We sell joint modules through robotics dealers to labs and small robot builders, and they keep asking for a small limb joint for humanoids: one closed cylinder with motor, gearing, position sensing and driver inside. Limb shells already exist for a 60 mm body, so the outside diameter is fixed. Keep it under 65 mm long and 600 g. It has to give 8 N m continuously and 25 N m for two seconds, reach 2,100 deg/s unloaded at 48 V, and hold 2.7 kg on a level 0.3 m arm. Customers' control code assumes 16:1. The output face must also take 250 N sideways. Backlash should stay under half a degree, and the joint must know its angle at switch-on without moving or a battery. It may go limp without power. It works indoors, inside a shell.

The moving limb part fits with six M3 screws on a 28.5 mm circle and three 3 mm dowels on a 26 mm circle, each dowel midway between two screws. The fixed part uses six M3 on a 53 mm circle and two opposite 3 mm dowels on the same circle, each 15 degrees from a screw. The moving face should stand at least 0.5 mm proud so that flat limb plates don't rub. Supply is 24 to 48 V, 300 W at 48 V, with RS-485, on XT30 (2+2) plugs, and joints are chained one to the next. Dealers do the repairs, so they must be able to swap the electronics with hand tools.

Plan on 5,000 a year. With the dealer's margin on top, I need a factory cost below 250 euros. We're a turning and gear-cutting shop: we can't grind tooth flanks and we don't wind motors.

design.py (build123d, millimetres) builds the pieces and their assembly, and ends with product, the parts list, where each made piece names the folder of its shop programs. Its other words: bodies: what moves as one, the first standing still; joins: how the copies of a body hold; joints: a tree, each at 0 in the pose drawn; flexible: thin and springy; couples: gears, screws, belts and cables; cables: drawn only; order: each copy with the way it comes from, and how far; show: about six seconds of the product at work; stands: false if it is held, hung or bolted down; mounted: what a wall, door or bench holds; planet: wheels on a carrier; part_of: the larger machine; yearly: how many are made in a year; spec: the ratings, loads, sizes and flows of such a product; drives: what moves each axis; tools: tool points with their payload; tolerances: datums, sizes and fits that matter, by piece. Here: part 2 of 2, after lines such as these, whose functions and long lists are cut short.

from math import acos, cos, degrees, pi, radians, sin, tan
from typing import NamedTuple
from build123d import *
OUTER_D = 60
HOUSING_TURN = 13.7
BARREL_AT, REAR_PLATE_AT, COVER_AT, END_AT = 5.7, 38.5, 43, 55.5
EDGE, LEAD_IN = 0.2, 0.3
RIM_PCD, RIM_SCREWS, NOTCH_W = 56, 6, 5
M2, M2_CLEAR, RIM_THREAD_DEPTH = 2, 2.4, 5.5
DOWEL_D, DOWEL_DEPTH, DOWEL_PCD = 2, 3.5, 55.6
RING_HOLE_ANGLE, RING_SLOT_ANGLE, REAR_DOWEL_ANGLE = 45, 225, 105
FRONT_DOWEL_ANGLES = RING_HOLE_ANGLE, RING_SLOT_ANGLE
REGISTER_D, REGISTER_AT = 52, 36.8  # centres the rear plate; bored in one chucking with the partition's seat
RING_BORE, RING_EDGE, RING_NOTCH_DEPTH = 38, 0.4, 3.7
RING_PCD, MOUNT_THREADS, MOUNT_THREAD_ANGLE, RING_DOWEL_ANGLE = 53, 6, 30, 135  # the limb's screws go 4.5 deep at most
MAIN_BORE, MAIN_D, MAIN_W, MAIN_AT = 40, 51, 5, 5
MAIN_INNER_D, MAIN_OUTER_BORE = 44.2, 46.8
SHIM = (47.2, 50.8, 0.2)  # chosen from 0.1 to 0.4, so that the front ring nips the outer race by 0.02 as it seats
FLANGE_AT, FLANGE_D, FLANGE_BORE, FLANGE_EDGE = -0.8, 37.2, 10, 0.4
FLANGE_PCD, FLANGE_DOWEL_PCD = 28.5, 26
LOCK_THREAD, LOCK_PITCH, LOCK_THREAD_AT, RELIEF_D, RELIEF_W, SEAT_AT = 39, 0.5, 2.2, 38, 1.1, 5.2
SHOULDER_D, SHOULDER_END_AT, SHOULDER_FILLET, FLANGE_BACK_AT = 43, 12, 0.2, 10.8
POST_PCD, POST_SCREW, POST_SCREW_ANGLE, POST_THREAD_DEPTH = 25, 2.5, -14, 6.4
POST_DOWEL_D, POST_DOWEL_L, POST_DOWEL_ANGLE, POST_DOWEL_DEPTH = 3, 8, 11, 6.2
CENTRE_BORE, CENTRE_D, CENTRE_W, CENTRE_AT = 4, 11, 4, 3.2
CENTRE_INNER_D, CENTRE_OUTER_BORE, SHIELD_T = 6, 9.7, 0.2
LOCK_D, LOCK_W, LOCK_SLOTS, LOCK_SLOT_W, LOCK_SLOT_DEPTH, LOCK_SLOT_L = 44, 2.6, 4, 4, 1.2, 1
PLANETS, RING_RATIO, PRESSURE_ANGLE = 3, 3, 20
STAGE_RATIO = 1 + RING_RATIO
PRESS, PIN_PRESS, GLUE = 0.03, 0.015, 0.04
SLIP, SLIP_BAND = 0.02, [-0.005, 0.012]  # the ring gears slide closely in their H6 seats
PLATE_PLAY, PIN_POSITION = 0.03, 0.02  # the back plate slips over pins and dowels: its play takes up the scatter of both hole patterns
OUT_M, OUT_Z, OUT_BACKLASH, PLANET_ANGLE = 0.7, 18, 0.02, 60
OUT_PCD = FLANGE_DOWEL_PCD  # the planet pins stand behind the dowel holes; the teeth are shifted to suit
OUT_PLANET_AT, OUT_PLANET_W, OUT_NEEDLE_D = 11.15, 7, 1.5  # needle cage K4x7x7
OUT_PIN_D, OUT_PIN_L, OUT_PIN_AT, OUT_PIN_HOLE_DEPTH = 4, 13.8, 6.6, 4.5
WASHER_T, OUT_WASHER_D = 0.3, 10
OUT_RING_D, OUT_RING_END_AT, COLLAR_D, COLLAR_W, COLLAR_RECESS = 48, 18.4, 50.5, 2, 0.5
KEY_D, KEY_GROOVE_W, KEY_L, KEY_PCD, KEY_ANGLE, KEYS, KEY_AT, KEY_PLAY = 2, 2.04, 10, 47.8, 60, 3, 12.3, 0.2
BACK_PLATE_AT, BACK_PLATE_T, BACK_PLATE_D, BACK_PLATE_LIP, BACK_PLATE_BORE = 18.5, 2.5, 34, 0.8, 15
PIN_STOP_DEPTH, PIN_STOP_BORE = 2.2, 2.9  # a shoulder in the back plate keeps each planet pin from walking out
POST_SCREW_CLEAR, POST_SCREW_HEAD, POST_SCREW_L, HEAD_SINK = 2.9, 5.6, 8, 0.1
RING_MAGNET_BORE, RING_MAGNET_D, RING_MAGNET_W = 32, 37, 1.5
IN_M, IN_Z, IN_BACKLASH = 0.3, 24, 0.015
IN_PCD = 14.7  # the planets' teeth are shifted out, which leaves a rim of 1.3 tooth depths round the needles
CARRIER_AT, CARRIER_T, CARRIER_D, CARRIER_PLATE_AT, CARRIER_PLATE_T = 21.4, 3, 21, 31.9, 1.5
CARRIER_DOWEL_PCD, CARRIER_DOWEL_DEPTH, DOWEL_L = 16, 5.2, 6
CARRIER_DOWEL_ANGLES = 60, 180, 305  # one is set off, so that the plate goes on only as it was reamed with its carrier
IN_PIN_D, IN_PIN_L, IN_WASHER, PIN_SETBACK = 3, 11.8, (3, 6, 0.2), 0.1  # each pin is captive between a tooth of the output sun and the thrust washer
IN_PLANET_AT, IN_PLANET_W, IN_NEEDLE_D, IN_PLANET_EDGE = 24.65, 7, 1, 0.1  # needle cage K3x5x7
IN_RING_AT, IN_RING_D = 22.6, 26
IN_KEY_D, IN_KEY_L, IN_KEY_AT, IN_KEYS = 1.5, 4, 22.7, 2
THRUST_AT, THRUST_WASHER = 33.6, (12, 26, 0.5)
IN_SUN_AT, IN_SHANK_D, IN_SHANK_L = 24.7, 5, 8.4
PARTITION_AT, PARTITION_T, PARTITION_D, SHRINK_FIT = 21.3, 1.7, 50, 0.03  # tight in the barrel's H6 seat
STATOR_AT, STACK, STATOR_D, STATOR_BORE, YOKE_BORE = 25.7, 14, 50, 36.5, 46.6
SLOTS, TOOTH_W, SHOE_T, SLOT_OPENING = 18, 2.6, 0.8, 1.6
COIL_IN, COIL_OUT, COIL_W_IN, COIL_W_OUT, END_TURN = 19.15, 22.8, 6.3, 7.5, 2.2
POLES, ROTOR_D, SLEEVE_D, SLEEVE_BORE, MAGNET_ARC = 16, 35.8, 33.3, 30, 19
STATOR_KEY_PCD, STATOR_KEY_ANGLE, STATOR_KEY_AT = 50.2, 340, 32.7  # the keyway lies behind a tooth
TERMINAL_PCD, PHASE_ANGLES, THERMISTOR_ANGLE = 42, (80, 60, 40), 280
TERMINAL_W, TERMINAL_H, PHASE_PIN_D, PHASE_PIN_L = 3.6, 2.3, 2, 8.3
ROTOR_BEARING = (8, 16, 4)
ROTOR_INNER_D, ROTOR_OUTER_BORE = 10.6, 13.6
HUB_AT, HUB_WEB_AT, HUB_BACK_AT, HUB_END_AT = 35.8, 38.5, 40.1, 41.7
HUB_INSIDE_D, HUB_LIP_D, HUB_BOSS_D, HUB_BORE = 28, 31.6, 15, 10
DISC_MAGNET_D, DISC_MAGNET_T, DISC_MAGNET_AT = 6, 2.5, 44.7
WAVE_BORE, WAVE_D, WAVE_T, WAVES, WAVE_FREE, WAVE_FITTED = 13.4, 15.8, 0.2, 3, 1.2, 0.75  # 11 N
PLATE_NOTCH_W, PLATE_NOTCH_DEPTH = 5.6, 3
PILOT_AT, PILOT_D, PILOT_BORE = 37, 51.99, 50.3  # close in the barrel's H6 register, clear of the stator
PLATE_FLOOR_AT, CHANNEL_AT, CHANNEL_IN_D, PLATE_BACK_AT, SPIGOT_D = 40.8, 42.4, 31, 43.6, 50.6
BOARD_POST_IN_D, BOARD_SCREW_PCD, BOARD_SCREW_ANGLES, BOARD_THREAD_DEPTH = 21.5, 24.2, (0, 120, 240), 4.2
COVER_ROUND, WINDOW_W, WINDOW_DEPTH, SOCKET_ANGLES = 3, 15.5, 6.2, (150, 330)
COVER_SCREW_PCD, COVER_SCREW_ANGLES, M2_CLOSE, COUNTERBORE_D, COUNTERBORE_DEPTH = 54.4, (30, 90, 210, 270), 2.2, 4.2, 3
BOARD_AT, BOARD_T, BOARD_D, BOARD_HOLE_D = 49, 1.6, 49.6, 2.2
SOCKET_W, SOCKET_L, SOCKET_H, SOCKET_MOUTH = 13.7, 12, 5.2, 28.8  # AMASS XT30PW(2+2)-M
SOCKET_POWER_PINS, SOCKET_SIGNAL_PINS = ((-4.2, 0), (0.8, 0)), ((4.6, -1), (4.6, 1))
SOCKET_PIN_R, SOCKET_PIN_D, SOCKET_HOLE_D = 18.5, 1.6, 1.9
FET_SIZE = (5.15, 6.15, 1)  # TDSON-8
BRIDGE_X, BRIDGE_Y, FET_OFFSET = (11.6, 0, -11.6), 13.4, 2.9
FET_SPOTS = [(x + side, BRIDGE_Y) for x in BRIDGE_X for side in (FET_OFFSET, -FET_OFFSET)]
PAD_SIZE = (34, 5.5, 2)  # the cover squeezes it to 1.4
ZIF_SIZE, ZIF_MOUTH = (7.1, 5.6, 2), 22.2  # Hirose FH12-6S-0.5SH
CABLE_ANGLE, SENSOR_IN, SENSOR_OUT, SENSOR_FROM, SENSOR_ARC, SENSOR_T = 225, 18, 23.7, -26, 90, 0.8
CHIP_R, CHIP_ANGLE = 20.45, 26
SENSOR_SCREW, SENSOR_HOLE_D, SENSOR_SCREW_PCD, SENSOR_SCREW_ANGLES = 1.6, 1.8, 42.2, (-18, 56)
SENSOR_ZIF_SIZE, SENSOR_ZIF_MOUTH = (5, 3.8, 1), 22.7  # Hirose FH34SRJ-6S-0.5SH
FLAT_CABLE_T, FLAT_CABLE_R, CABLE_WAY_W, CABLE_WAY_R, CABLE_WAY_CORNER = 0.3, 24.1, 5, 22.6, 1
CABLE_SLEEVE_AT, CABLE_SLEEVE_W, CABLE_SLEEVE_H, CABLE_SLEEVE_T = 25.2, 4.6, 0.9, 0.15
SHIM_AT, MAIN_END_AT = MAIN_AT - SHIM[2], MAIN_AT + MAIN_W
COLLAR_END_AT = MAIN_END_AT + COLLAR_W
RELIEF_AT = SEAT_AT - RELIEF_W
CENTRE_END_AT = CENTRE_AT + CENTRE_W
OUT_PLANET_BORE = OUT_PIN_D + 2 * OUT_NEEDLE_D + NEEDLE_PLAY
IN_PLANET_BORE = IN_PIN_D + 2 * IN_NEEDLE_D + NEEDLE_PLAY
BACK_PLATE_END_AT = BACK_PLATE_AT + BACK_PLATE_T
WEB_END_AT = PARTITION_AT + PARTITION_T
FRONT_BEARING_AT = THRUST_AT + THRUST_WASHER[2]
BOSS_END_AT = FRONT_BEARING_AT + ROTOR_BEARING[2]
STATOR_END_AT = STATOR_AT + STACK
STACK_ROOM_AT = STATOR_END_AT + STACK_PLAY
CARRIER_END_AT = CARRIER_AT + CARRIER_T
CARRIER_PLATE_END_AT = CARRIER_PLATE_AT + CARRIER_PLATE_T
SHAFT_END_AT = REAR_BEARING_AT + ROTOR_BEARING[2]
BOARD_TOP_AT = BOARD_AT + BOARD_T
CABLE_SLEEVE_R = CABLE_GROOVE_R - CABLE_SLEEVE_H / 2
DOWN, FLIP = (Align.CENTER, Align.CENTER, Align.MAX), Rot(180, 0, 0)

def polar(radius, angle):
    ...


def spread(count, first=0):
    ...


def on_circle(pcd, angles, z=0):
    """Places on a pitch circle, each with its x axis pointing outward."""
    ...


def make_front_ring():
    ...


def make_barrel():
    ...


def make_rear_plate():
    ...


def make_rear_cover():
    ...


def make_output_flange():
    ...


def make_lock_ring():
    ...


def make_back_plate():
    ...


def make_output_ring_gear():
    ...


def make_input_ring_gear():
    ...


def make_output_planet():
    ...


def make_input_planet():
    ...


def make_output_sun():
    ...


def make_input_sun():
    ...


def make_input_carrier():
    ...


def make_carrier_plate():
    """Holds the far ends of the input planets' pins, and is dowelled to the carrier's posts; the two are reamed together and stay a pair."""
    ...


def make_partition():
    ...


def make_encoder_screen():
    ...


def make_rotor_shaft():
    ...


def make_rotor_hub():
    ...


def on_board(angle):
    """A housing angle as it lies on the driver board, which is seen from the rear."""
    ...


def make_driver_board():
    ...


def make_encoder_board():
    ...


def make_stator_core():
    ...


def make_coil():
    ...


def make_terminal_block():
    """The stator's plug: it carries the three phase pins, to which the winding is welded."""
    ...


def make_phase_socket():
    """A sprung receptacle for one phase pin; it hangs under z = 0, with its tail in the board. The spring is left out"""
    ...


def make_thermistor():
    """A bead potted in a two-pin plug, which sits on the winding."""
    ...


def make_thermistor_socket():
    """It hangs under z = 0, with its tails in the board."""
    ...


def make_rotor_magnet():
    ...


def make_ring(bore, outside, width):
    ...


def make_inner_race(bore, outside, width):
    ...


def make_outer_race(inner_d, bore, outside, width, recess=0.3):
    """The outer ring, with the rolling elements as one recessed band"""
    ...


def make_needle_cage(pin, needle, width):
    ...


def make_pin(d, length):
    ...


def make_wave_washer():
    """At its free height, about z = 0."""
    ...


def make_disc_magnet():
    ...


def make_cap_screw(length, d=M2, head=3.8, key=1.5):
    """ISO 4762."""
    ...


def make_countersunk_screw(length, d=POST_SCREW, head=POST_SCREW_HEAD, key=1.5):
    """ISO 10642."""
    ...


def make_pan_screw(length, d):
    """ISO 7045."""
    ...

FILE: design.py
def make_bus_socket():
    """AMASS XT30PW(2+2)-M: its mouth is at x = 0 and looks along +x; it hangs under z = 0."""
    # Of its six solder pins only the two for power are drawn
    with BuildPart() as socket:
        Box(SOCKET_L, SOCKET_W, SOCKET_H, align=(Align.MAX, Align.CENTER, Align.MAX))
        mouth = Plane.YZ.shift_origin((0, 0, -SOCKET_H / 2))
        with BuildSketch(mouth) as shroud:
            Rectangle(SOCKET_W - 1.2, SOCKET_H - 1.2)
            chamfer(shroud.vertices().group_by(Axis.X)[0], 1)
            with Locations(*SOCKET_POWER_PINS):
                Circle(1, mode=Mode.SUBTRACT)
            with Locations(*SOCKET_SIGNAL_PINS):
                Circle(0.4, mode=Mode.SUBTRACT)
        extrude(amount=-SOCKET_L / 2, mode=Mode.SUBTRACT)
        with BuildSketch():
            with Locations(*[(SOCKET_PIN_R - SOCKET_MOUTH, y) for y, _ in SOCKET_POWER_PINS]):
                Circle(SOCKET_PIN_D / 2)
        extrude(amount=BOARD_T + 0.6)
    return socket.part


def make_cable_sleeve():
    """A flat sleeve in the barrel's groove: it keeps the stator and its glue off the flat cable, which slides in it."""
    with BuildPart() as sleeve:
        with BuildSketch():
            SlotOverall(CABLE_SLEEVE_W, CABLE_SLEEVE_H, rotation=90)
            SlotOverall(CABLE_SLEEVE_W - 2 * CABLE_SLEEVE_T, CABLE_SLEEVE_H - 2 * CABLE_SLEEVE_T, rotation=90, mode=Mode.SUBTRACT)
        extrude(amount=CABLE_SLEEVE_AT - STACK_ROOM_AT)
    return sleeve.part


def make_block(length, width, height):
    with BuildPart() as block:
        Box(length, width, height, align=(Align.CENTER, Align.CENTER, Align.MIN))
    return block.part


def make_flat_cable_socket(width, depth, height):
    """Its mouth is at x = 0 and looks along +x."""
    with BuildPart() as socket:
        Box(depth, width, height, align=(Align.MAX, Align.CENTER, Align.MIN))
        with Locations((0, 0, height / 2)):
            Box(depth, 3.6, 2 * FLAT_CABLE_T, mode=Mode.SUBTRACT)
    return socket.part


# Places. The actuator lies on its side, with the flange toward -y.
AXIS = Location((0, 0, OUTER_D / 2), (90, 0, 0))


def place(depth, turn=HOUSING_TURN):
    return AXIS * Location((0, 0, -depth), turn)


def places(depth, pcd, angles, turn=HOUSING_TURN):
    return [place(depth, turn) * spot for spot in on_circle(pcd, angles)]


def point(depth, radius=0, angle=0, turn=HOUSING_TURN):
    return [round(v, 3) for v in (place(depth, turn) * Pos(*polar(radius, angle))).position]


def mesh(carrier_turn, teeth):
    """How far the planets (on their carrier) and the sun stand turned, so that all teeth mesh with the fixed ring."""
    ring_turn = HOUSING_TURN - carrier_turn
    return 180 / teeth + ring_turn * RING_RATIO, carrier_turn - ring_turn * RING_RATIO


OUT_PLANET_TURN, CARRIER_TURN = mesh(PLANET_ANGLE, OUT_Z)
IN_PLANET_TURN, ROTOR_TURN = mesh(CARRIER_TURN, IN_Z)
BOARD = place(BOARD_AT, HOUSING_TURN + SOCKET_ANGLES[0]) * FLIP
BOARD_TOP = BOARD * Pos(0, 0, BOARD_T)
SENSOR_TOP_AT = PARTITION_AT - SENSOR_T
SENSOR_CABLE_AT = SENSOR_TOP_AT - SENSOR_ZIF_SIZE[2] / 2
COIL_END_AT = STATOR_END_AT + END_TURN

if __name__ == "__main__":
    out_pins = lambda depth: places(depth, OUT_PCD, spread(PLANETS, PLANET_ANGLE), 0)
    in_pins = lambda depth: places(depth, IN_PCD, spread(PLANETS), CARRIER_TURN)
    output_planet, input_planet, phase_socket = make_output_planet(), make_input_planet(), make_phase_socket()
    needle_cage, in_needle_cage = make_needle_cage(OUT_PIN_D, OUT_NEEDLE_D, OUT_PLANET_W), make_needle_cage(IN_PIN_D, IN_NEEDLE_D, IN_PLANET_W)
    coil, rotor_magnet, bus_socket, mosfet = make_coil(), make_rotor_magnet(), make_bus_socket(), make_block(*FET_SIZE)
    rotor_inner = make_inner_race(ROTOR_BEARING[0], ROTOR_INNER_D, ROTOR_BEARING[2])
    rotor_outer = make_outer_race(ROTOR_INNER_D, ROTOR_OUTER_BORE, *ROTOR_BEARING[1:])
    shield = make_ring(CENTRE_INNER_D + 0.4, CENTRE_OUTER_BORE, SHIELD_T)
    out_washer, in_washer = make_ring(OUT_PIN_D + 0.05, OUT_WASHER_D, WASHER_T), make_ring(IN_WASHER[0] + 0.05, *IN_WASHER[1:])
    out_pin, in_pin, dowel = make_pin(OUT_PIN_D, OUT_PIN_L), make_pin(IN_PIN_D, IN_PIN_L), make_pin(DOWEL_D, DOWEL_L)
    long_pin, small_key = make_pin(KEY_D, KEY_L), make_pin(IN_KEY_D, IN_KEY_L)
    post_dowel, phase_pin = make_pin(POST_DOWEL_D, POST_DOWEL_L), make_pin(PHASE_PIN_D, PHASE_PIN_L)
    rim_screw, cover_screw, post_screw = make_cap_screw(6), make_cap_screw(12), make_countersunk_screw(POST_SCREW_L)
    board_screw, sensor_screw = make_pan_screw(5, M2), make_pan_screw(2.5, SENSOR_SCREW)

    assembly = Compound(children=[
        place(BARREL_AT) * make_barrel(),  # Barrel-1
        place(0) * make_front_ring(),  # Front ring-1
        place(REAR_PLATE_AT) * make_rear_plate(),  # Rear plate-1
        place(COVER_AT) * make_rear_cover(),  # Rear cover-1
        place(PARTITION_AT) * make_partition(),  # Partition-1
        place(MAIN_END_AT) * make_output_ring_gear(),  # Output ring gear-1
        place(IN_RING_AT) * make_input_ring_gear(),  # Input ring gear-1
        place(THRUST_AT) * make_ring(THRUST_WASHER[0], THRUST_WASHER[1] - 0.1, THRUST_WASHER[2]),  # Thrust washer-1
        *[p * rim_screw for p in places(RING_NOTCH_DEPTH, RIM_PCD, spread(RIM_SCREWS))],  # Rim screw
        *[p * FLIP * rim_screw for p in places(COVER_AT - PLATE_NOTCH_DEPTH, RIM_PCD, spread(RIM_SCREWS))],  # Rim screw
        *[p * FLIP * cover_screw for p in places(END_AT - COUNTERBORE_DEPTH, COVER_SCREW_PCD, COVER_SCREW_ANGLES)],  # Cover screw
        *[p * dowel for p in places(BARREL_AT + 3, DOWEL_PCD, FRONT_DOWEL_ANGLES)],  # Front dowel
        *[p * FLIP * long_pin for p in places(REAR_PLATE_AT - 3, DOWEL_PCD, [REAR_DOWEL_ANGLE])],  # Rear dowel
        *[p * FLIP * long_pin for p in places(KEY_AT, KEY_PCD, spread(KEYS, KEY_ANGLE))],  # Output key pin
        *[p * FLIP * small_key for p in places(IN_KEY_AT, IN_RING_D, spread(IN_KEYS))],  # Input key pin
        *[p * FLIP * small_key for p in places(STATOR_KEY_AT, STATOR_KEY_PCD, [STATOR_KEY_ANGLE])],  # Stator key pin
        place(FLANGE_AT, 0) * make_output_flange(),  # Output flange-1
        place(MAIN_END_AT) * make_inner_race(MAIN_BORE, MAIN_INNER_D, MAIN_W),  # Output bearing inner-1
        place(MAIN_END_AT) * make_outer_race(MAIN_INNER_D, MAIN_OUTER_BORE, MAIN_D, MAIN_W),  # Output bearing outer-1
        place(SHIM_AT) * make_ring(*SHIM),  # Bearing shim-1
        place(MAIN_AT - LOCK_W) * make_lock_ring(),  # Lock ring-1
        place(BACK_PLATE_AT, 0) * make_back_plate(),  # Back plate-1
        place(BACK_PLATE_END_AT - BACK_PLATE_LIP - RING_MAGNET_W) * make_ring(RING_MAGNET_BORE, RING_MAGNET_D, RING_MAGNET_W),  # Output magnet-1
        *[p * FLIP * post_screw for p in places(BACK_PLATE_END_AT - HEAD_SINK, POST_PCD, spread(PLANETS, POST_SCREW_ANGLE), 0)],  # Post screw
        *[p * post_dowel for p in places(BACK_PLATE_END_AT - PIN_SETBACK, POST_PCD, spread(PLANETS, POST_DOWEL_ANGLE), 0)],  # Post dowel
        *[p * FLIP * out_pin for p in out_pins(OUT_PIN_AT)],  # Output planet pin
        *[p * out_washer for p in out_pins(FLANGE_BACK_AT) + out_pins(BACK_PLATE_AT - WASHER_T)],  # Output planet washer
        *[p * needle_cage for p in out_pins(OUT_PLANET_AT + 0.1)],  # Needle cage
        *[p * Rot(0, 0, OUT_PLANET_TURN) * output_planet for p in out_pins(OUT_PLANET_AT)],  # Output planet
        place(CENTRE_END_AT) * make_inner_race(CENTRE_BORE, CENTRE_INNER_D, CENTRE_W),  # Centre bearing inner-1
        place(CENTRE_END_AT) * make_outer_race(CENTRE_INNER_D, CENTRE_OUTER_BORE, CENTRE_D, CENTRE_W, 2 * SHIELD_T),  # Centre bearing outer-1
        *[place(CENTRE_AT + depth) * shield for depth in (SHIELD_T, CENTRE_W - 2 * SHIELD_T)],  # Centre bearing shield
        place(CENTRE_AT, CARRIER_TURN) * make_output_sun(),  # Output sun-1
        place(CARRIER_AT, CARRIER_TURN) * make_input_carrier(),  # Input carrier-1
        place(CARRIER_PLATE_AT, CARRIER_TURN) * make_carrier_plate(),  # Carrier plate-1
        *[p * dowel for p in places(CARRIER_PLATE_END_AT - PIN_SETBACK, CARRIER_DOWEL_PCD, CARRIER_DOWEL_ANGLES, CARRIER_TURN)],  # Carrier dowel
        *[p * in_pin for p in in_pins(CARRIER_PLATE_END_AT - PIN_SETBACK)],  # Input planet pin
        *[p * in_washer for p in in_pins(CARRIER_END_AT) + in_pins(CARRIER_PLATE_AT - IN_WASHER[2])],  # Input planet washer
        *[p * in_needle_cage for p in in_pins(IN_PLANET_AT + 0.1)],  # Input needle cage
        *[p * Rot(0, 0, IN_PLANET_TURN) * input_planet for p in in_pins(IN_PLANET_AT)],  # Input planet
        place(IN_SUN_AT, ROTOR_TURN) * make_input_sun(),  # Input sun-1
        place(FRONT_BEARING_AT) * make_rotor_shaft(),  # Rotor shaft-1
        place(HUB_AT) * make_rotor_hub(),  # Rotor hub-1
        place(STATOR_AT) * make_ring(SLEEVE_BORE, SLEEVE_D, STACK),  # Rotor sleeve-1
        *[p * rotor_magnet for p in places(STATOR_AT, 0, spread(POLES))],  # Rotor magnet
        place(DISC_MAGNET_AT) * make_disc_magnet(),  # Encoder magnet-1
        *[place(depth) * rotor_inner for depth in (BOSS_END_AT, SHAFT_END_AT)],  # Rotor bearing inner
        *[place(depth) * rotor_outer for depth in (BOSS_END_AT, SHAFT_END_AT)],  # Rotor bearing outer
        place(SHAFT_END_AT + WAVE_FITTED / 2) * make_wave_washer(),  # Wave washer-1
        place(STATOR_AT) * make_stator_core(),  # Stator core-1
        *[p * coil for p in places(STATOR_AT, 0, spread(SLOTS))],  # Stator coil
        place(COIL_END_AT) * make_terminal_block(),  # Terminal block-1
        *[p * FLIP * phase_pin for p in places(COIL_END_AT, TERMINAL_PCD, PHASE_ANGLES)],  # Phase pin
        *[p * make_thermistor() for p in places(COIL_END_AT, TERMINAL_PCD, [THERMISTOR_ANGLE])],  # Thermistor
        place(WEB_END_AT, HOUSING_TURN + CABLE_ANGLE + CHIP_ANGLE) * make_encoder_screen(),  # Encoder screen-1
        place(PARTITION_AT, HOUSING_TURN + CABLE_ANGLE) * make_encoder_board(),  # Encoder board-1
        *[p * sensor_screw for p in places(SENSOR_TOP_AT, SENSOR_SCREW_PCD, [CABLE_ANGLE + a for a in SENSOR_SCREW_ANGLES])],  # Encoder board screw
        *[p * make_flat_cable_socket(*SENSOR_ZIF_SIZE) for p in places(SENSOR_TOP_AT, 2 * SENSOR_ZIF_MOUTH, [CABLE_ANGLE])],  # Encoder socket
        *[p * make_cable_sleeve() for p in places(CABLE_SLEEVE_AT, 2 * CABLE_SLEEVE_R, [CABLE_ANGLE])],  # Cable sleeve
        BOARD * make_driver_board(),  # Driver board-1
        *[p * FLIP * board_screw for p in places(BOARD_TOP_AT, BOARD_SCREW_PCD, BOARD_SCREW_ANGLES)],  # Driver board screw
        *[BOARD * p * bus_socket for p in on_circle(2 * SOCKET_MOUTH, spread(2))],  # Bus socket
        *[BOARD * p * phase_socket for p in on_circle(TERMINAL_PCD, map(on_board, PHASE_ANGLES))],  # Phase socket
        *[BOARD * p * make_thermistor_socket() for p in on_circle(TERMINAL_PCD, [on_board(THERMISTOR_ANGLE)])],  # Thermistor socket
        *[BOARD_TOP * p * make_flat_cable_socket(*ZIF_SIZE) for p in on_circle(2 * ZIF_MOUTH, [on_board(CABLE_ANGLE)])],  # Flat cable socket
        *[BOARD_TOP * Pos(*spot) * mosfet for spot in FET_SPOTS],  # MOSFET
        BOARD_TOP * Pos(0, BRIDGE_Y, FET_SIZE[2]) * make_block(*PAD_SIZE),  # Thermal pad-1
    ])


def copies(name, count, first=1):
    return [f"{name}-{k}" for k in range(first, first + count)]


def made(folder, material, finish):
    return {"folder": folder, "material": material, "finish": finish}


def bought(name, finish, material, grams):
    return {"bought": name, "finish": finish, "material": material, "grams": grams}


def lock_thread(male, start, end):
    return [{"male": male, "d": LOCK_THREAD, "pitch": LOCK_PITCH, "from": [0, 0, -start], "to": [0, 0, -end]}]


def output_pin_pattern(pin_z, dowel_z):
    """The close positions of the output carrier's pin and dowel holes, which are all cut in one set-up."""
    spots = on_circle(OUT_PCD, spread(PLANETS, PLANET_ANGLE), pin_z) + on_circle(POST_PCD, spread(PLANETS, POST_DOWEL_ANGLE), dowel_z)
    return {"features": [{"at": [round(v, 3) for v in spot.position], "size": "H7", "position": PIN_POSITION} for spot in spots]}


def fits(front, *seats):
    """The close bands of a piece's seats about its axis, each as (diameter, depth, band); front is the depth of the piece's z = 0."""
    return {"features": [{"at": [0, 0, round(front - depth, 3)], "d": round(d, 3), "size": band} for d, depth, band in seats]}


def from_front(*names):
    return {"put": list(names), "from": FRONT, "travel": 60}


def from_rear(*names):
    return {"put": list(names), "from": REAR, "travel": 60}


def hinge(name, on, at):
    return {"name": name, "type": "hinge", "on": on, "moves": name, "at": at, "axis": FRONT}


FRONT, REAR = [0, -1, 0], [0, 1, 0]
OUTWARD = [cos(radians(HOUSING_TURN + CABLE_ANGLE)), 0, sin(radians(HOUSING_TURN + CABLE_ANGLE))]
INWARD = [-v for v in OUTWARD]
ALUMINIUM, GEAR_STEEL, RING_STEEL, BEARING_STEEL = "aluminium 6061-T6", "case-hardening steel 16MnCr5", "alloy steel 42CrMo4", "bearing steel 100Cr6"
GREY = "#8f8b86 anodised aluminium"
STATOR = "frameless BLDC motor stator 50x14, 18 slots, 48 V 300 W, 0.55 N m rated, 1.75 N m peak"
ROTOR = "frameless BLDC motor rotor 35.8x30x14, 16 poles N45SH"
MAIN_BEARING, CENTRE_BEARING, SHAFT_BEARING = "crossed roller bearing CRBT405A 40x51x5", "ball bearing 694ZZ 4x11x4", "ball bearing 618/8-2Z 8x16x4"
PLANET_NUMBERS = range(1, PLANETS + 1)
FRONT_SOCKETS = (*copies("Bus socket", 2), *copies("Phase socket", len(PHASE_ANGLES)), "Thermistor socket-1")

product = {
    "name": "Robot joint actuator 60 mm, 16:1",
    "yearly": 5000,
    "pieces": {
        "Barrel": made("barrel", ALUMINIUM, GREY),
        "Front ring": made("front_ring", ALUMINIUM, "aluminium"),
        "Rear plate": made("rear_plate", ALUMINIUM, GREY),
        "Rear cover": made("rear_cover", ALUMINIUM, GREY),
        "Partition": made("partition", ALUMINIUM, "aluminium"),
        "Output flange": {**made("output_flange", "aluminium A356", "aluminium"), "threads": lock_thread(True, LOCK_THREAD_AT - FLANGE_AT, RELIEF_AT - FLANGE_AT)},
        "Lock ring": {**made("lock_ring", "free-cutting steel 11SMnPb30", "blackened steel"), "threads": lock_thread(False, 0, LOCK_W)},
        "Back plate": made("back_plate", RING_STEEL, "steel"),
        "Output ring gear": made("output_ring_gear", RING_STEEL, "steel"),
        "Input ring gear": made("input_ring_gear", RING_STEEL, "steel"),
        "Output planet": made("output_planet", GEAR_STEEL, "steel"),
        "Input planet": made("input_planet", GEAR_STEEL, "steel"),
        "Output sun": made("output_sun", GEAR_STEEL, "steel"),
        "Input sun": made("input_sun", GEAR_STEEL, "steel"),
        "Input carrier": made("input_carrier", RING_STEEL, "steel"),
        "Carrier plate": made("carrier_plate", RING_STEEL, "steel"),
        "Encoder screen": made("encoder_screen", "electrical steel M400-50A", "steel"),
        "Rotor shaft": made("rotor_shaft", "stainless steel 303", "stainless steel"),
        "Rotor hub": made("rotor_hub", "free-cutting steel 11SMnPb30", "blackened steel"),
        "Driver board": made("driver_board", "FR4", "green plastic"),
        "Encoder board": made("encoder_board", "FR4", "green plastic"),
        "Stator core": bought(STATOR, "dark grey paint", "electrical steel M270-35A", 57),
        "Stator coil": bought(STATOR, "copper", "copper", 2),
        "Terminal block": bought(STATOR, "black plastic", "PA6-GF30 V0", 0.15),
        "Phase pin": bought(STATOR, "brass", "brass", 0.22),
        "Rotor sleeve": bought(ROTOR, "steel", "steel", 18),
        "Rotor magnet": bought(ROTOR, "chrome", "NdFeB", 0.75),
        "Output bearing inner": bought(MAIN_BEARING, "steel", BEARING_STEEL, 10),
        "Output bearing outer": bought(MAIN_BEARING, "steel", BEARING_STEEL, 16),
        "Bearing shim": bought("shim ring 47.2x50.8x0.2", "stainless steel", "stainless steel 301", 0.4),
        "Centre bearing inner": bought(CENTRE_BEARING, "steel", BEARING_STEEL, 0.45),
        "Centre bearing outer": bought(CENTRE_BEARING, "steel", BEARING_STEEL, 1.2),
        "Centre bearing shield": bought(CENTRE_BEARING, "brass", "brass", 0.05),
        "Rotor bearing inner": bought(SHAFT_BEARING, "steel", BEARING_STEEL, 1.1),
        "Rotor bearing outer": bought(SHAFT_BEARING, "steel", BEARING_STEEL, 2.1),
        "Needle cage": bought("needle roller bearing cage K4x7x7 TN", "steel", BEARING_STEEL, 0.5),
        "Input needle cage": bought("needle roller bearing cage K3x5x7 TN", "steel", BEARING_STEEL, 0.3),
        "Thrust washer": bought("hardened shim washer 12x26x0.5", "steel", "spring steel", 1.6),
        "Output planet washer": bought("hardened shim washer 4x10x0.3", "steel", "spring steel", 0.15),
        "Input planet washer": bought("hardened shim washer DIN 988 3x6x0.2", "steel", "spring steel", 0.03),
        "Wave washer": {**bought("wave washer 13.4x15.8x0.2, bearing preload", "blackened steel", "spring steel", 0.09), "flexible": True},
        "Output planet pin": bought("hardened ground pin DIN 5402-3 NRB 4x13.8 G2 (0/-0.002), 60 HRC", "steel", BEARING_STEEL, 1.4),
        "Input planet pin": bought("hardened ground pin DIN 5402-3 NRB 3x11.8 G2 (0/-0.002), 60 HRC", "steel", BEARING_STEEL, 0.65),
        "Front dowel": {"bought": "ISO2338 2x6"},
        "Rear dowel": {"bought": "ISO2338 2x10"},
        "Post dowel": {"bought": "ISO2338 3x8"},
        "Carrier dowel": {"bought": "ISO2338 2x6"},
        "Output key pin": {"bought": "ISO2338 2x10"},
        "Input key pin": {"bought": "ISO2338 1.5x4"},
        "Stator key pin": {"bought": "ISO2338 1.5x4"},
        "Rim screw": {"bought": "ISO4762 M2x6", "finish": "blackened steel"},
        "Cover screw": {"bought": "ISO4762 M2x12", "finish": "blackened steel"},
        "Post screw": {"bought": "ISO10642 M2.5x8", "finish": "blackened steel"},
        "Driver board screw": {"bought": "ISO7045 M2x5"},
        "Encoder board screw": {"bought": "ISO7045 M1.6x2.5"},
        "Encoder magnet": bought("diametral encoder magnet 6x2.5 N35SH", "chrome", "NdFeB", 0.5),
        "Output magnet": bought("radial encoder ring magnet 37x32x1.5, 18 poles, N38SH", "chrome", "NdFeB", 3),
        "Thermistor": bought("NTC thermistor 10k in a two-pin plug, 2 mm pitch", "black plastic", "epoxy", 0.05),
        "Thermistor socket": bought("two-pin board socket, 2 mm pitch", "black plastic", "PA6", 0.06),
        "Phase socket": bought("sprung board socket for a 2 mm pin, 15 A, 30 A peak", "brass", "brass", 0.25),
        "Bus socket": bought("socket AMASS XT30PW(2+2)-M, 15 A, 30 A peak", "black plastic", "PA6", 1.8),
        "Flat cable socket": bought("flat cable socket Hirose FH12-6S-0.5SH", "beige plastic", "LCP", 0.2),
        "Encoder socket": bought("flat cable socket Hirose FH34SRJ-6S-0.5SH", "beige plastic", "LCP", 0.04),
        "MOSFET": bought("MOSFET BSC040N10NS5 100 V 100 A, 4 milliohm", "black plastic", "epoxy", 0.1),
        "Cable sleeve": bought("polyimide insulating sleeve 3 x 0.15", "orange plastic", "polyimide", 0.03),
        "Thermal pad": bought("soft silicone thermal pad 2 mm, 5 W/mK", "#7fa6c9 plastic", "silicone", 1.1),
    },
    # Shims, washers and needle cages are captive and free to creep round; each is listed with the body that it lies on
    "bodies": {
        "housing": ["Barrel-1"],
        "output": ["Output flange-1", "Output bearing inner-1", "Lock ring-1", "Back plate-1", "Output magnet-1", "Centre bearing outer-1", *copies("Centre bearing shield", 2),
                   *copies("Post screw", PLANETS), *copies("Post dowel", PLANETS), *copies("Output planet pin", PLANETS), *copies("Output planet washer", 2 * PLANETS)],
        "carrier": ["Input carrier-1", "Output sun-1", "Centre bearing inner-1", "Carrier plate-1", *copies("Carrier dowel", PLANETS),
                    *copies("Input planet pin", PLANETS), *copies("Input planet washer", 2 * PLANETS)],
        "rotor": ["Rotor shaft-1", "Rotor hub-1", "Rotor sleeve-1", "Input sun-1", "Encoder magnet-1", *copies("Rotor magnet", POLES), *copies("Rotor bearing inner", 2)],
        **{f"output planet {k}": [f"Output planet-{k}", f"Needle cage-{k}"] for k in PLANET_NUMBERS},
        **{f"input planet {k}": [f"Input planet-{k}", f"Input needle cage-{k}"] for k in PLANET_NUMBERS},
    },
    # Every screw and the lock ring go in with medium thread locker, and gears and open bearings run in grease
    # The output ring gear slides in, is clocked by its key pins and clamped by its collar; it draws out to free the encoder board.
    "joins": [
        ["Input ring gear-1", "Partition-1", "glue"],
        *[[pin, "Partition-1", "glue"] for pin in copies("Input key pin", IN_KEYS)],
        ["Partition-1", "Barrel-1", "press"],
        ["Encoder screen-1", "Partition-1", "glue"],
        ["Stator key pin-1", "Barrel-1", "glue"],
        ["Stator core-1", "Barrel-1", "glue"],
        ["Thermistor-1", f"Stator coil-{THERMISTOR_ANGLE * SLOTS // 360 + 1}", "glue"],
        *[[pin, "Barrel-1", "press"] for pin in (*copies("Front dowel", 2), "Rear dowel-1")],  # m6 in H7 is a light drive fit, captive between blind holes
        ["Output bearing inner-1", "Output flange-1", "press"],
        ["Centre bearing inner-1", "Output sun-1", "press"],
        ["Output magnet-1", "Back plate-1", "glue"],
        *[[pin, "Output flange-1", "press"] for pin in copies("Output planet pin", PLANETS) + copies("Post dowel", PLANETS)],
        *[[pin, part, "press"] for pin in copies("Input planet pin", PLANETS) + copies("Carrier dowel", PLANETS) for part in ("Input carrier-1", "Carrier plate-1")],
        ["Output sun-1", "Input carrier-1", "glue"],  # the hexagon drives; retaining compound takes up its play
        ["Input sun-1", "Rotor shaft-1", "press"],
        ["Rotor hub-1", "Rotor shaft-1", "press"],
        ["Rotor sleeve-1", "Rotor hub-1", "glue"],
        ["Encoder magnet-1", "Rotor shaft-1", "glue"],
        *[[ring, "Rotor shaft-1", "press"] for ring in copies("Rotor bearing inner", 2)],
        *[[part, "Driver board-1", "solder"] for part in (*FRONT_SOCKETS, *copies("MOSFET", len(FET_SPOTS)), "Flat cable socket-1")],
        ["Encoder socket-1", "Encoder board-1", "solder"],
        ["Cable sleeve-1", "Barrel-1", "glue"],
        ["Thermal pad-1", "Rear cover-1", "glue"],  # it clings by its own tack
    ],
    "joints": [
        hinge("output", "housing", point(FLANGE_AT)),
        hinge("carrier", "housing", point(CARRIER_AT)),
        hinge("rotor", "housing", point(HUB_WEB_AT)),
        *[hinge(f"output planet {k}", "output", point(OUT_PLANET_AT, OUT_PCD / 2, a, 0)) for k, a in zip(PLANET_NUMBERS, spread(PLANETS, PLANET_ANGLE))],
        *[hinge(f"input planet {k}", "carrier", point(IN_PLANET_AT, IN_PCD / 2, a, CARRIER_TURN)) for k, a in zip(PLANET_NUMBERS, spread(PLANETS))],
    ],
    "couples": [
        *[{"follows": f"output planet {k}", "drive": "output", "ratio": -RING_RATIO, "between": [f"Output planet-{k}", "Output ring gear-1"], "planet": True} for k in PLANET_NUMBERS],
        {"follows": "carrier", "drive": "output", "ratio": STAGE_RATIO, "between": ["Output sun-1", "Output planet-1"], "planet": True},
        *[{"follows": f"input planet {k}", "drive": "carrier", "ratio": -RING_RATIO, "between": [f"Input planet-{k}", "Input ring gear-1"], "planet": True} for k in PLANET_NUMBERS],
        {"follows": "rotor", "drive": "carrier", "ratio": STAGE_RATIO, "between": ["Input sun-1", "Input planet-1"], "planet": True},
    ],
    # Speed is that without load at 48 V; peak torque is for two seconds.
    "drives": [{"joint": "output", "by": ["Stator core-1", "Rotor sleeve-1"], "rated": 8, "peak": 25, "speed": 2100, "brake": False}],
    # The payload hangs on a limb 0.3 m long (7.9 N m), which is no part of the actuator
    "tools": [{"on": "Output flange-1", "at": point(FLANGE_AT), "payload_kg": 2.7}],

    # Supply: 24 to 48 V from the robot's battery, 6.3 A at 300 W and 8 A peak, with RS-485, on either bus socket; the other passes both on.
    # Rails on the driver board: 48 V behind fuse F1 for the bridge (8.5 A rated and 27 A peak a phase); 12 V, 0.1 A, from converter U6
    # for gate driver U2 and converter U3; 3.3 V, 0.2 A, from U3 for logic and encoders. All parts on the 48 V rail bear 100 V; surge diode D1 clamps it at 87 V.
    # Motor: bridge Q1 to Q6, gate driver U2; the stator's three pins plug into sockets J3 as the board goes on, and the thermistor into J5.
    # The controller U1 reads that thermistor and one at the bridge, and turns the current down from 120 C in the winding or 100 C at the bridge.
    # Rotor encoder: U5 on the driver board, no cable. Output encoder: U1's SPI port, six-way flat cable with a socket at each end.
    # The output ring's 9 pole pairs and the rotor's 16 turns agree only once in a turn of the output, which gives its absolute angle.
    # No brake and no fan. The robot's stop button cuts the supply ahead of the sockets, and a bus timeout disables U2.
    # Above 58 V a comparator in U1 shorts the winding through the low switches, so that braking without a supply heats the motor and not the bus.
    "cables": [
        {"d": FLAT_CABLE_T, "finish": "orange plastic", "through": [
            ["housing", point(SENSOR_CABLE_AT, SENSOR_ZIF_MOUTH - SENSOR_ZIF_SIZE[1] / 2, CABLE_ANGLE), OUTWARD],
            ["housing", point(SENSOR_CABLE_AT, SENSOR_ZIF_MOUTH - 0.2, CABLE_ANGLE), OUTWARD],
            ["housing", point(PARTITION_AT + 0.1, CABLE_WAY_R + 1, CABLE_ANGLE), REAR],
            ["housing", point(CABLE_SLEEVE_AT - 0.1, CABLE_SLEEVE_R, CABLE_ANGLE), REAR],
            ["housing", point(STACK_ROOM_AT, CABLE_SLEEVE_R, CABLE_ANGLE), REAR],
            ["housing", point(PLATE_BACK_AT, FLAT_CABLE_R, CABLE_ANGLE), REAR],
            ["housing", point(BOARD_AT + 1, FLAT_CABLE_R, CABLE_ANGLE), REAR],
            ["housing", point(BOARD_TOP_AT + ZIF_SIZE[2] / 2, ZIF_MOUTH + 0.4, CABLE_ANGLE), INWARD],
            ["housing", point(BOARD_TOP_AT + ZIF_SIZE[2] / 2, ZIF_MOUTH - ZIF_SIZE[1] / 2, CABLE_ANGLE), INWARD]]},
    ],
    # Each ring gear is turned in its sliding seat until the grooves agree, and only then keyed.
    # Both carriers go in with their planets captive; these meet one of their two mates first, and are turned into mesh with the other.
    "order": [
        {"put": ["Barrel-1"]},
        from_front("Output ring gear-1"),
        from_rear(*copies("Output key pin", KEYS)),
        {"group": "partition", "steps": [
            {"put": ["Partition-1"]},
            from_rear("Encoder screen-1"),
            from_front("Thrust washer-1"),
            from_front("Input ring gear-1"),
            from_front(*copies("Input key pin", IN_KEYS)),
            {"group": "encoder", "steps": [{"put": ["Encoder board-1"]}, from_front("Encoder socket-1")]},
            from_front("@encoder"),
            from_front(*copies("Encoder board screw", 2))]},
        from_rear("@partition"),
        from_rear("Cable sleeve-1"),
        from_rear("Stator core-1", *copies("Stator coil", SLOTS), "Terminal block-1", *copies("Phase pin", len(PHASE_ANGLES))),
        from_rear("Stator key pin-1"),
        {"group": "rotor", "steps": [
            {"put": ["Rotor shaft-1"]},
            from_front("Rotor hub-1"),
            from_front("Rotor bearing inner-1", "Rotor bearing outer-1"),
            from_front("Input sun-1"),
            from_rear("Rotor bearing inner-2", "Rotor bearing outer-2"),
            from_rear("Encoder magnet-1"),
            from_front("Rotor sleeve-1", *copies("Rotor magnet", POLES))]},
        from_rear("@rotor"),
        from_rear("Rear dowel-1"),
        from_rear("Wave washer-1"),
        from_rear("Rear plate-1"),
        from_rear(*copies("Rim screw", RIM_SCREWS, RIM_SCREWS + 1)),
        from_rear("Thermistor-1"),
        {"group": "driver", "steps": [
            {"put": ["Driver board-1"]},
            from_rear(*copies("MOSFET", len(FET_SPOTS)), "Flat cable socket-1"),
            from_front(*FRONT_SOCKETS)]},
        from_rear("@driver"),
        from_rear(*copies("Driver board screw", len(BOARD_SCREW_ANGLES))),
        {"group": "cover", "steps": [{"put": ["Rear cover-1"]}, from_front("Thermal pad-1")]},
        from_rear("@cover"),
        from_rear(*copies("Cover screw", len(COVER_SCREW_ANGLES))),
        {"group": "input stage", "steps": [
            {"put": ["Output sun-1"]},
            from_front("Centre bearing inner-1", "Centre bearing outer-1", *copies("Centre bearing shield", 2)),
            {"group": "input carrier", "steps": [
                {"put": ["Input carrier-1"]},
                from_rear(*copies("Input planet pin", PLANETS), *copies("Carrier dowel", PLANETS)),
                from_rear(*copies("Input planet washer", PLANETS)),
                from_rear(*copies("Input needle cage", PLANETS)),
                from_rear(*copies("Input planet", PLANETS)),
                from_rear(*copies("Input planet washer", PLANETS, PLANETS + 1)),
                from_rear("Carrier plate-1")]},
            from_rear("@input carrier")]},
        from_front("@input stage"),
        {"group": "output stage", "steps": [
            {"put": ["Output flange-1"]},
            from_front("Output bearing inner-1", "Output bearing outer-1"),
            from_front("Lock ring-1"),
            from_rear(*copies("Output planet pin", PLANETS), *copies("Post dowel", PLANETS)),
            from_rear(*copies("Output planet washer", PLANETS)),
            from_rear(*copies("Needle cage", PLANETS)),
            from_rear(*copies("Output planet", PLANETS)),
            from_rear(*copies("Output planet washer", PLANETS, PLANETS + 1)),
            {"group": "back plate", "steps": [{"put": ["Back plate-1"]}, from_front("Output magnet-1")]},
            from_rear("@back plate"),
            from_rear(*copies("Post screw", PLANETS))]},
        from_front("@output stage"),
        from_front(*copies("Front dowel", 2)),
        {"group": "front", "steps": [{"put": ["Front ring-1"]}, from_rear("Bearing shim-1")]},
        from_front("@front"),
        from_front(*copies("Rim screw", RIM_SCREWS)),
    ],
    "tolerances": {
        "Output flange": output_pin_pattern(FLANGE_AT - FLANGE_BACK_AT - OUT_PIN_HOLE_DEPTH / 2, FLANGE_AT - BACK_PLATE_AT + POST_DOWEL_DEPTH / 2),
        "Back plate": output_pin_pattern(-PIN_STOP_DEPTH / 2, -BACK_PLATE_T / 2),
        "Barrel": fits(BARREL_AT, (MAIN_D, MAIN_END_AT, "H6"), (OUT_RING_D, OUT_RING_END_AT, "H6"), (PARTITION_D, WEB_END_AT, "H6"), (REGISTER_D, PILOT_AT + LEAD_IN, "H6")),
        "Partition": fits(PARTITION_AT, (PARTITION_D + SHRINK_FIT, WEB_END_AT, "js6"), (IN_RING_D, CARRIER_PLATE_AT, "H6")),
        "Rear plate": fits(REAR_PLATE_AT, (PILOT_D, (PILOT_AT + REAR_PLATE_AT) / 2, "js6")),
        "Output ring gear": fits(MAIN_END_AT, (OUT_RING_D - SLIP, (COLLAR_END_AT + OUT_RING_END_AT) / 2, SLIP_BAND)),
        "Input ring gear": fits(IN_RING_AT, (IN_RING_D - SLIP, CARRIER_PLATE_AT, SLIP_BAND)),
        "Output planet": fits(0, (OUT_PLANET_BORE, OUT_PLANET_W / 2, "JS6")),
        "Input planet": fits(0, (IN_PLANET_BORE, IN_PLANET_W / 2, "JS6")),
        "Rotor hub": fits(HUB_AT, (HUB_BORE, HUB_BACK_AT, "H7")),
        "Rotor shaft": fits(FRONT_BEARING_AT, (HUB_BORE + PRESS, HUB_BACK_AT, "js6")),
        "Input sun": fits(IN_SUN_AT, (IN_SHANK_D + PRESS, HUB_BACK_AT, "js6")),
        "together": [["Input carrier", "Carrier plate"]],
    },
    "show": [
        {"move": {"output": 90}, "seconds": 1.2},
        {"move": {"output": -90}, "seconds": 1.6},
        {"move": {"output": 360}, "seconds": 2.2},
        {"move": {"output": 0}, "seconds": 1.5},
    ],
    "stands": False,
    "mounted": ["Front ring-1"],
    "part_of": "humanoid robot limb",
    "spec": {
        "size": [OUTER_D, END_AT - FLANGE_AT, OUTER_D],
        "grams": 510,
        "volts": 48,
        "watts": 300,
        "mates": [["Output flange-1", f"PCD {FLANGE_PCD}"], ["Front ring-1", f"PCD {RING_PCD}"]],
        "loads": [{"joint": "output", "newton_metres": 25}, {"on": "Output flange-1", "newtons": 250, "way": [0, 0, -1], "at": point(FLANGE_AT)}],
    },
}
